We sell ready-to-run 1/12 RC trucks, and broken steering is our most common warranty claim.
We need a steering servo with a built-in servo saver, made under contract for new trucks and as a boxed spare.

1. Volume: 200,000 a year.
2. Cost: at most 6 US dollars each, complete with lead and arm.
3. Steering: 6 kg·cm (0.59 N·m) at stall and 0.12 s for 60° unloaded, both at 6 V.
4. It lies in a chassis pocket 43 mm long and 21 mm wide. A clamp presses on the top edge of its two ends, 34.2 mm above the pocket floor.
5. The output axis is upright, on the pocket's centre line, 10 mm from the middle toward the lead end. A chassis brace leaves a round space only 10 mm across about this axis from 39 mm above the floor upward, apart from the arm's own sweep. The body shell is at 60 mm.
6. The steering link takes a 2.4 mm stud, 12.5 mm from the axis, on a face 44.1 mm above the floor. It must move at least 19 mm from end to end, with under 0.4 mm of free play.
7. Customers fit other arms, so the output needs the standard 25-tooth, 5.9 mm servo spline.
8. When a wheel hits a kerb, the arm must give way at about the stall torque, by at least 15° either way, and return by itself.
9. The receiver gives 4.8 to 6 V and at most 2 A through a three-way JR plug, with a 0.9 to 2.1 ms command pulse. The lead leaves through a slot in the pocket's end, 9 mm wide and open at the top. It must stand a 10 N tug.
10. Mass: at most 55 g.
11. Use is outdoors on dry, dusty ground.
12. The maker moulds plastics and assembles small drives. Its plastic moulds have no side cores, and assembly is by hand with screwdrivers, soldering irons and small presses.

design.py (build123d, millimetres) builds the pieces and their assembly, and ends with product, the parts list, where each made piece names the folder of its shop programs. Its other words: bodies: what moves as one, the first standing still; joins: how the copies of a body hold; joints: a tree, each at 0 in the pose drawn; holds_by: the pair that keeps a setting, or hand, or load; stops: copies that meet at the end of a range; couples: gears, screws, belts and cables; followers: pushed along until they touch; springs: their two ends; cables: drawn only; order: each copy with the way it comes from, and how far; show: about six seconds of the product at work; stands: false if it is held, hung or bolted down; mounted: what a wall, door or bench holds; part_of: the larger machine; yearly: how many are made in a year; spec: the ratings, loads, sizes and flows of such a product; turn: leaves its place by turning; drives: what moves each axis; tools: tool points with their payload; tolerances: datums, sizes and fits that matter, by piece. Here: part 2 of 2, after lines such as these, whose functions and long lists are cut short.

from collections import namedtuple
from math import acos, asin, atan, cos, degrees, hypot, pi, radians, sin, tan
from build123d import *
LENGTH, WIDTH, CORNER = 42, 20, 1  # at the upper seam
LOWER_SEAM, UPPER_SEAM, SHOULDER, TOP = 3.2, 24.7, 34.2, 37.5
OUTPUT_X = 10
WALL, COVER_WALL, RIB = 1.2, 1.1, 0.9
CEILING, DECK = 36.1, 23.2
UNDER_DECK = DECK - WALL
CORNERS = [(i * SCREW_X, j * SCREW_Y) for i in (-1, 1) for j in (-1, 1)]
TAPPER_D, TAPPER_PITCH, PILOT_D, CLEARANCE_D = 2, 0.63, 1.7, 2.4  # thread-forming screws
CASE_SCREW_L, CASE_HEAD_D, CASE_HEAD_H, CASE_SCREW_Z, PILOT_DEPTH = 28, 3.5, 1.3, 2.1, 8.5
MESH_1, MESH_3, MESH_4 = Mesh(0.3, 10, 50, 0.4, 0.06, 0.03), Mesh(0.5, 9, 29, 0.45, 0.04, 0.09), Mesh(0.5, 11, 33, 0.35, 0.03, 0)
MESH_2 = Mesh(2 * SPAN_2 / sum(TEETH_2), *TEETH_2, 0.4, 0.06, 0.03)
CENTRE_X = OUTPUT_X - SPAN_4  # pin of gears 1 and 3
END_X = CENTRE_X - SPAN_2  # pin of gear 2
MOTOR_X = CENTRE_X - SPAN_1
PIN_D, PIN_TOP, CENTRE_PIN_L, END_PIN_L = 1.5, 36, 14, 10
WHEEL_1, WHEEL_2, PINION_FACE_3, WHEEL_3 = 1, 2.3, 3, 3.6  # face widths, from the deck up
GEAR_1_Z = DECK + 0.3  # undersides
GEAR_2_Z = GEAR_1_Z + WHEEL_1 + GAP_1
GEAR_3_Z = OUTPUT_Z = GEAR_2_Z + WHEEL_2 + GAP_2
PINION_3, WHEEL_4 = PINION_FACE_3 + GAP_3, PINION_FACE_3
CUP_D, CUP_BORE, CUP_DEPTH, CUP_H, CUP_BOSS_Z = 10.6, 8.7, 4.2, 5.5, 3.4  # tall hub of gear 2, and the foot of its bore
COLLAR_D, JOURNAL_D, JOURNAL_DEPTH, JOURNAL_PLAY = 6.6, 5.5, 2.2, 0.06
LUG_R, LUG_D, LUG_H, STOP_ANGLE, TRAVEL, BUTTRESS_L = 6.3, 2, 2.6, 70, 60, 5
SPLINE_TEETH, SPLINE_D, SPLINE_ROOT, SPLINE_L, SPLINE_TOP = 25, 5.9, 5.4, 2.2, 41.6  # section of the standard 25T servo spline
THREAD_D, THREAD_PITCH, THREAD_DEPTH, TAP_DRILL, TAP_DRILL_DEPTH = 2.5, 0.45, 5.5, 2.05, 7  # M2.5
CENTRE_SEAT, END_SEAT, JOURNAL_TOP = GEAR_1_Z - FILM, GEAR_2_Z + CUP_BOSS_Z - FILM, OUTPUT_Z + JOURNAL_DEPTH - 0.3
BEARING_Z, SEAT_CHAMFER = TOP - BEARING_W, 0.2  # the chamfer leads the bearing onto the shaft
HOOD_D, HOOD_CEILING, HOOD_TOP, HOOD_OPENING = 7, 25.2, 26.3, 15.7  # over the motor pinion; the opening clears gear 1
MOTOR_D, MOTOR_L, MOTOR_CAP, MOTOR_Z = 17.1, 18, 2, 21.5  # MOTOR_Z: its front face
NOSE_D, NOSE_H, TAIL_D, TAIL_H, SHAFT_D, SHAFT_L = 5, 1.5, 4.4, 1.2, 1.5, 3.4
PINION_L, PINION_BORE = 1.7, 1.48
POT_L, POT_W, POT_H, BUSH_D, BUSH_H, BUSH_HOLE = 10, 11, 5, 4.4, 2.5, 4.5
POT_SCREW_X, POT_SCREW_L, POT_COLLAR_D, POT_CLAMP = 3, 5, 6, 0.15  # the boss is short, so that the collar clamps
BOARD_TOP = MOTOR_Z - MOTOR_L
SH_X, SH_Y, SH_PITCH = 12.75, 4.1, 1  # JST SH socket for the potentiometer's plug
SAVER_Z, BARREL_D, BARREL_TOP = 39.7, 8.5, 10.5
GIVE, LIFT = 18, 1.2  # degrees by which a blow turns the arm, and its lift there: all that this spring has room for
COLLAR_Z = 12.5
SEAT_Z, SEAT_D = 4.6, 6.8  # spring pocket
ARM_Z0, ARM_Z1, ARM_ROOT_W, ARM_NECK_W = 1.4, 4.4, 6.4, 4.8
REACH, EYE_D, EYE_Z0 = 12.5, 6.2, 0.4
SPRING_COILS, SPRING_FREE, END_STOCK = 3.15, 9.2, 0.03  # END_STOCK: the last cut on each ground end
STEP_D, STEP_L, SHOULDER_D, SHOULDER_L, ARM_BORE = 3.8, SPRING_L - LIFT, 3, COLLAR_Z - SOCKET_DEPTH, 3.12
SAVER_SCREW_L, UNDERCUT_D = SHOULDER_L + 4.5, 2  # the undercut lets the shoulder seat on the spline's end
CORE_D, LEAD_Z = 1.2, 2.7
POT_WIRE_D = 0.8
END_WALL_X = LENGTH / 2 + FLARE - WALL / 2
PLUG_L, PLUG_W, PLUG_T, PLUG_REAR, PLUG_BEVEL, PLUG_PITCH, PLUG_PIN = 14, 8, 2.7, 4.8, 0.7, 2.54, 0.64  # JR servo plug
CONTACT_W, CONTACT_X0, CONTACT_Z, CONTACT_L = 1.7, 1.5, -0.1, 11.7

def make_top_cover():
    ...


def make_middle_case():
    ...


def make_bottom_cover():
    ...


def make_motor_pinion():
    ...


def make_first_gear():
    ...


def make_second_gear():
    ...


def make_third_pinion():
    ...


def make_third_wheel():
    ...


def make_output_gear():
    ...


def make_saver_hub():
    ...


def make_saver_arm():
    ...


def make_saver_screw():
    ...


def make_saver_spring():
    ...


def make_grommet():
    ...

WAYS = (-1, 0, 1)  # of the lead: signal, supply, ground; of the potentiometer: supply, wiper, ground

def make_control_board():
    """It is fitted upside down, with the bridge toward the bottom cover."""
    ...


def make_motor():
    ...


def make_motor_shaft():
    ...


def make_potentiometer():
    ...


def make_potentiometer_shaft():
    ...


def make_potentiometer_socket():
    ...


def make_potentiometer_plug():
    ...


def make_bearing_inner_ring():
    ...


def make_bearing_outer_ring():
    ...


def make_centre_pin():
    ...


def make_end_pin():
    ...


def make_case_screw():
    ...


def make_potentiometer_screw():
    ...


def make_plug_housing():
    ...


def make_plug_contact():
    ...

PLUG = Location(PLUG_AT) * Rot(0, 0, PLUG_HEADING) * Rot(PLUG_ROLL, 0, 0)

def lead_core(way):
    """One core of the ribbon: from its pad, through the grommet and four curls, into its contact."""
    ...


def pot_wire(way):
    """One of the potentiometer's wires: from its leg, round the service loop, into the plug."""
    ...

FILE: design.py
if __name__ == "__main__":
    case_screw, contact = make_case_screw(), make_plug_contact()
    assembly = Compound(children=[
        Location((0, 0, 0)) * make_middle_case(),  # Middle case-1
        Location((0, 0, 0)) * make_top_cover(),  # Top cover-1
        Location((0, 0, 0)) * make_bottom_cover(),  # Bottom cover-1
        *[Location((x, y, CASE_SCREW_Z), (180, 0, 0)) * case_screw for x, y in CORNERS],  # Case screw
        Location((MOTOR_X, 0, MOTOR_Z)) * make_motor(),  # Motor-1
        Location((MOTOR_X, 0, MOTOR_Z)) * make_motor_shaft(),  # Motor shaft-1
        Location((MOTOR_X, 0, MOTOR_Z + SHAFT_L - PINION_L)) * make_motor_pinion(),  # Motor pinion-1
        Location((CENTRE_X, 0, PIN_TOP - CENTRE_PIN_L)) * make_centre_pin(),  # Centre pin-1
        Location((END_X, 0, PIN_TOP - END_PIN_L)) * make_end_pin(),  # End pin-1
        Location((CENTRE_X, 0, GEAR_1_Z)) * make_first_gear(),  # First gear-1
        Location((END_X, 0, GEAR_2_Z)) * make_second_gear(),  # Second gear-1
        Location((CENTRE_X, 0, GEAR_3_Z)) * make_third_pinion(),  # Third gear pinion-1
        Location((CENTRE_X, 0, GEAR_3_Z + PINION_3)) * make_third_wheel(),  # Third gear wheel-1
        Location((OUTPUT_X, 0, OUTPUT_Z)) * make_output_gear(),  # Output gear-1
        Location((OUTPUT_X, 0, BEARING_Z)) * make_bearing_inner_ring(),  # Bearing inner ring-1
        Location((OUTPUT_X, 0, BEARING_Z)) * make_bearing_outer_ring(),  # Bearing outer ring-1
        Location((OUTPUT_X, 0, UNDER_DECK)) * make_potentiometer(),  # Potentiometer-1
        Location((OUTPUT_X, 0, UNDER_DECK)) * make_potentiometer_shaft(),  # Potentiometer shaft-1
        Location((POT_SCREW_X, 0, UNDER_DECK - POT_H), (180, 0, 0)) * make_potentiometer_screw(),  # Potentiometer screw-1
        Location((0, 0, BOARD_TOP), (180, 0, 0)) * make_control_board(),  # Control board-1
        Location((SH_X, SH_Y, BOARD_TOP)) * make_potentiometer_socket(),  # Potentiometer socket-1
        Location((SH_X, SH_Y, BOARD_TOP)) * make_potentiometer_plug(),  # Potentiometer plug-1
        Location((END_WALL_X, 0, LEAD_Z)) * make_grommet(),  # Grommet-1
        Location((OUTPUT_X, 0, SAVER_Z)) * make_saver_hub(),  # Saver hub-1
        Location((OUTPUT_X, 0, SAVER_Z)) * make_saver_arm(),  # Saver arm-1
        Location((OUTPUT_X, 0, SAVER_Z + SEAT_Z - END_STOCK)) * make_saver_spring(),  # Saver spring-1
        Location((OUTPUT_X, 0, SAVER_Z + COLLAR_Z)) * make_saver_screw(),  # Saver screw-1
        PLUG * make_plug_housing(),  # Plug housing-1
        *[PLUG * Location((CONTACT_X0, k * PLUG_PITCH, CONTACT_Z)) * contact for k in WAYS],  # Plug contact
    ])

Z, MINUS_Z = [0, 0, 1], [0, 0, -1]
EYE = [OUTPUT_X, -REACH, SAVER_Z + ARM_Z1]
MOTOR = "brushed DC motor 17.1 x 18, 6 V, 18000 rpm, 0.004 N m and 1.5 A at stall"
POT = "servo potentiometer 10 x 11, 5k linear, 220 deg, flatted and slotted 3 mm shaft, with three 40 mm wires"
SH_PAIR = "JST SH connector, 3 ways at 1 mm, 1 A: socket BM03B-SRSS-TB and plug SHR-03V-S"
BEARING = "ball bearing MR106, 6 x 10 x 2.5"
JR_PLUG = "JR servo plug, 3 ways at 2.54 mm, 3 A, with crimp contacts"


def male(d, pitch, length, plain=0):
    return [{"male": True, "d": d, "pitch": pitch, "from": [0, 0, -plain], "to": [0, 0, -length]}]


product = {
    "name": "RC car digital servo, 6 kg cm, with servo saver",
    "yearly": 200000,
    "part_of": "RC car",
    "stands": False,
    "mounted": ["Middle case-1"],
    "pieces": {
        "Top cover": {"folder": "top_cover", "material": "PBT-GF30", "finish": "#2b2b2b plastic"},
        "Middle case": {"folder": "middle_case", "material": "PBT-GF30", "finish": "#2b2b2b plastic"},
        "Bottom cover": {"folder": "bottom_cover", "material": "PBT-GF30", "finish": "#2b2b2b plastic"},
        "Motor pinion": {"folder": "motor_pinion", "material": "brass C360", "finish": "brass"},
        "First gear": {"folder": "first_gear", "material": "acetal (POM)", "finish": "white plastic"},
        "Second gear": {"folder": "second_gear", "material": "PA6-GF30", "finish": "#e8e4d8 plastic"},
        "Third gear pinion": {"folder": "third_pinion", "material": "brass C360", "finish": "brass"},
        "Third gear wheel": {"folder": "third_wheel", "material": "brass C360", "finish": "brass"},
        "Output gear": {"folder": "output_gear", "material": "alloy steel 42CrMo4", "finish": "blackened steel",
                        "threads": [{"male": False, "d": THREAD_D, "pitch": THREAD_PITCH, "from": [0, 0, SPLINE_TOP - OUTPUT_Z],
                                     "to": [0, 0, SPLINE_TOP - OUTPUT_Z - THREAD_DEPTH]}]},
        "Saver hub": {"folder": "saver_hub", "material": "PA6-GF30", "finish": "#f0f0f0 plastic"},
        "Saver arm": {"folder": "saver_arm", "material": "acetal (POM)", "finish": "#f0f0f0 plastic"},
        "Saver spring": {"folder": "saver_spring", "material": "spring steel", "finish": "blackened steel"},
        "Saver screw": {"folder": "saver_screw", "material": "bolt steel 23MnB4", "finish": "blackened steel",
                        "threads": male(THREAD_D, THREAD_PITCH, SAVER_SCREW_L, SHOULDER_L + THREAD_PITCH)},
        "Grommet": {"folder": "grommet", "material": "rubber NBR", "finish": "black rubber"},
        "Control board": {"folder": "control_board", "material": "FR4", "finish": "green"},
        "Motor": {"bought": MOTOR, "material": "steel", "finish": "zinc steel", "grams": 15.7},
        "Motor shaft": {"bought": MOTOR, "material": "steel", "finish": "steel", "grams": 0.3},
        "Potentiometer": {"bought": POT, "material": "PBT", "finish": "black plastic", "grams": 1},
        "Potentiometer shaft": {"bought": POT, "material": "acetal", "finish": "black plastic", "grams": 0.15},
        "Bearing inner ring": {"bought": BEARING, "material": "bearing steel", "finish": "steel", "grams": 0.25},
        "Bearing outer ring": {"bought": BEARING, "material": "bearing steel", "finish": "steel", "grams": 0.35},
        "Centre pin": {"bought": "hardened dowel pin 1.5 m6 x 14, ISO 8734", "material": "hardened steel", "finish": "steel", "grams": 0.19},
        "End pin": {"bought": "hardened dowel pin 1.5 m6 x 10, ISO 8734", "material": "hardened steel", "finish": "steel", "grams": 0.14},
        "Case screw": {"bought": "pan head thread-forming screw 2 x 28, cross recess", "material": "steel", "finish": "zinc steel", "grams": 0.65,
                       "threads": male(TAPPER_D, -TAPPER_PITCH, CASE_SCREW_L)},
        "Potentiometer screw": {"bought": "washer head thread-forming screw 2 x 5, cross recess", "material": "steel", "finish": "zinc steel", "grams": 0.25,
                                "threads": male(TAPPER_D, -TAPPER_PITCH, POT_SCREW_L)},
        "Potentiometer socket": {"bought": SH_PAIR, "material": "PA6", "finish": "#e8e4d8 plastic", "grams": 0.07},
        "Potentiometer plug": {"bought": SH_PAIR, "material": "PBT", "finish": "white plastic", "grams": 0.05},
        "Plug housing": {"bought": JR_PLUG, "material": "PBT", "finish": "#2b2b2b plastic", "grams": 0.25},
        "Plug contact": {"bought": JR_PLUG, "material": "phosphor bronze", "finish": "gold", "grams": 0.07},
    },
    "bodies": {
        "case": ["Middle case-1"],
        "output": ["Output gear-1", "Bearing inner ring-1", "Potentiometer shaft-1", "Saver hub-1", "Saver spring-1", "Saver screw-1"],
        "arm": ["Saver arm-1"],
        "third gear": ["Third gear pinion-1", "Third gear wheel-1"],
        "second gear": ["Second gear-1"],
        "first gear": ["First gear-1"],
        "rotor": ["Motor shaft-1", "Motor pinion-1"],
    },
    "joins": [
        ["Motor pinion-1", "Motor shaft-1", "press"],
        ["Third gear wheel-1", "Third gear pinion-1", "press"],
        ["Motor-1", "Middle case-1", "glue"],
        ["Control board-1", "Motor-1", "solder"],  # at the two tabs
        ["Bearing inner ring-1", "Output gear-1", "press"],
        ["Potentiometer socket-1", "Control board-1", "solder"],
    ],
    "joints": [
        {"name": "output", "type": "hinge", "on": "case", "moves": "output", "at": [OUTPUT_X, 0, BEARING_Z], "axis": Z, "range": [-TRAVEL, TRAVEL]},
        {"name": "saver", "type": "turn-slide", "on": "output", "moves": "arm", "at": [OUTPUT_X, 0, SAVER_Z + SEAT_Z], "axis": Z,
         "range": {"turn": [-GIVE, GIVE], "slide": [0, LIFT]}, "holds_by": ["Saver arm-1", "Saver hub-1"]},
        {"name": "third gear", "type": "hinge", "on": "case", "moves": "third gear", "at": [CENTRE_X, 0, GEAR_3_Z], "axis": Z},
        {"name": "second gear", "type": "hinge", "on": "case", "moves": "second gear", "at": [END_X, 0, GEAR_2_Z + CUP_H], "axis": Z},
        {"name": "first gear", "type": "hinge", "on": "case", "moves": "first gear", "at": [CENTRE_X, 0, GEAR_1_Z], "axis": Z},
        {"name": "rotor", "type": "hinge", "on": "case", "moves": "rotor", "at": [MOTOR_X, 0, MOTOR_Z], "axis": Z},
    ],
    "couples": [
        {"follows": "third gear", "drive": "output", "ratio": -MESH_4.wheel / MESH_4.pinion, "between": ["Third gear pinion-1", "Output gear-1"]},
        {"follows": "second gear", "drive": "third gear", "ratio": -MESH_3.wheel / MESH_3.pinion, "between": ["Second gear-1", "Third gear wheel-1"]},
        {"follows": "first gear", "drive": "second gear", "ratio": -MESH_2.wheel / MESH_2.pinion, "between": ["First gear-1", "Second gear-1"]},
        {"follows": "rotor", "drive": "first gear", "ratio": -MESH_1.wheel / MESH_1.pinion, "between": ["Motor pinion-1", "First gear-1"]},
    ],
    "followers": [{"joint": "saver.slide", "between": ["Saver arm-1", "Saver hub-1"], "toward": -1}],
    "stops": [{"joint": "saver.slide", "at": LIFT, "between": ["Saver arm-1", "Saver screw-1"]}],  # through the flanks, which are too steep to wedge, it ends the turn too
    "springs": [{"copy": "Saver spring-1", "from": ["arm", [OUTPUT_X, 0, SAVER_Z + SEAT_Z]], "to": ["output", [OUTPUT_X, 0, SAVER_Z + COLLAR_Z]]}],
    # At 6 V: 0.004 N m x 213 x 0.7 = 0.59 N m at stall, a third of it lasting; 18000 rpm / 213 = 507 degrees a second.
    "drives": [{"joint": "output", "by": ["Motor-1", "Motor shaft-1"], "rated": 0.2, "peak": 0.59, "speed": 500, "brake": False}],
    "tools": [{"on": "Saver arm-1", "at": EYE, "payload_kg": 0.01}],  # the steering link's weight; its push is under "loads"
    # Rails: 6 V (4.8 to 6), 2 A, from the receiver by the red and brown cores (26 AWG); 4 V, 10 mA, from regulator U2.
    # Motor: 1.5 A at stall, from bridge Q1 to Q4 (4 A), by its two tabs, which are soldered in the board.
    # U1 stops it by shorting it through Q3 and Q4 (1.4 A), never by reversing it; each leg's two switches lock each other out.
    # Potentiometer: 4 V, wiper and ground, by three wires and plug J2, to the converter of controller U1.
    # Command pulse: the orange core, to U1. There is no holding brake and no stop button: without pulses the bridge is off.
    # U1 gets its position loop through test pad TP1; that program is not written out
    "cables": [
        *[{"d": CORE_D, "finish": f"{colour} plastic", "through": lead_core(way)} for way, colour in zip(WAYS, ("#f5a623", "#c8202c", "#5e2c28"))],
        *[{"d": POT_WIRE_D, "finish": f"{colour} plastic", "through": pot_wire(way)} for way, colour in zip(WAYS, ("red", "blue", "brown"))],
    ],
    "order": [
        {"put": ["Middle case-1"]},
        {"put": ["Potentiometer-1", "Potentiometer shaft-1"], "from": MINUS_Z, "travel": 35},
        {"put": ["Potentiometer screw-1"], "from": MINUS_Z, "travel": 25},
        {"group": "board", "steps": [{"put": ["Control board-1"]}, {"put": ["Potentiometer socket-1"], "from": Z, "travel": 5}]},
        {"group": "drive", "steps": [
            {"put": ["Motor-1", "Motor shaft-1"]},
            {"put": ["Motor pinion-1"], "from": Z, "travel": 5},
            {"put": ["@board"], "from": MINUS_Z, "travel": 10},
            {"put": ["Potentiometer plug-1"], "from": Z, "travel": 5}]},  # with the drive held at the case's mouth
        {"put": ["@drive"], "from": MINUS_Z, "travel": 28},  # the wires fold into their loop, and the prongs clock the board
        # the lead comes with its plug crimped on; it is threaded through the grommet and soldered to its pads
        {"put": ["Plug housing-1", "Plug contact-1", "Plug contact-2", "Plug contact-3"], "from": MINUS_Z, "travel": 10},
        {"put": ["Grommet-1"], "from": MINUS_Z, "travel": 5},
        {"put": ["Centre pin-1", "End pin-1"], "from": Z, "travel": 12},
        {"put": ["First gear-1"], "from": Z, "travel": 15},
        {"put": ["Second gear-1"], "from": Z, "travel": 15},
        {"put": ["Output gear-1"], "from": Z, "travel": 15},
        {"group": "third gear", "steps": [{"put": ["Third gear pinion-1"]}, {"put": ["Third gear wheel-1"], "from": Z, "travel": 5}]},
        {"put": ["@third gear"], "from": Z, "travel": 20},
        {"put": ["Bearing inner ring-1", "Bearing outer ring-1"], "from": Z, "travel": 12},  # the deck's post takes the push
        {"put": ["Top cover-1"], "from": Z, "travel": 22},
        {"put": ["Bottom cover-1"], "from": MINUS_Z, "travel": 8},
        {"put": [f"Case screw-{k}" for k in (1, 2, 3, 4)], "from": MINUS_Z, "travel": 32},
        {"put": ["Saver hub-1"], "from": Z, "travel": 6},  # at neutral; the spring holds it down on the spline
        {"put": ["Saver arm-1"], "from": Z, "travel": 14},
        {"put": ["Saver spring-1"], "from": Z, "travel": 8},
        {"put": ["Saver screw-1"], "from": Z, "travel": 16},  # with thread lock; it bites before the spring is pressed
    ],
    "show": [
        {"move": {"output": TRAVEL}, "seconds": 1},
        {"move": {"output": -TRAVEL}, "seconds": 1.6},
        {"move": {"output": 0}, "seconds": 1},
        {"move": {"saver.turn": GIVE - 1}, "seconds": 0.6},
        {"move": {"saver.turn": 1 - GIVE}, "seconds": 1},
        {"move": {"saver.turn": 0}, "seconds": 0.6},
    ],
    "tolerances": {  # the mould's pins place the seats of the shafts to 0.06
        "Middle case": {"datums": [[0, WIDTH / 2 - WALL / 2, UPPER_SEAM], [CENTRE_X, 0, DECK]],
                        "features": [{"at": [MOTOR_X, 0, UNDER_DECK + 0.5], "position": 0.12},
                                     *[{"at": [x, 0, z], "size": [-0.03, 0.035], "position": 0.12} for x, z in ((CENTRE_X, DECK - 0.5), (END_X, HOOD_TOP + 1))],
                                     {"at": [OUTPUT_X + (JOURNAL_D - JOURNAL_PLAY) / 2, 0, JOURNAL_TOP - 1], "size": [-0.04, 0.04]}]},
        **{gear: {"features": [{"at": [0, 0, z], "size": [-0.025, 0.04]}]} for gear, z in (("First gear", WHEEL_1), ("Second gear", CUP_H))},
    },
    "spec": {
        "grams": 48.5,
        "volts": 6,
        "loads": [{"on": "Saver arm-1", "newtons": 47, "way": [1, 0, 0], "at": EYE}],
    },
}
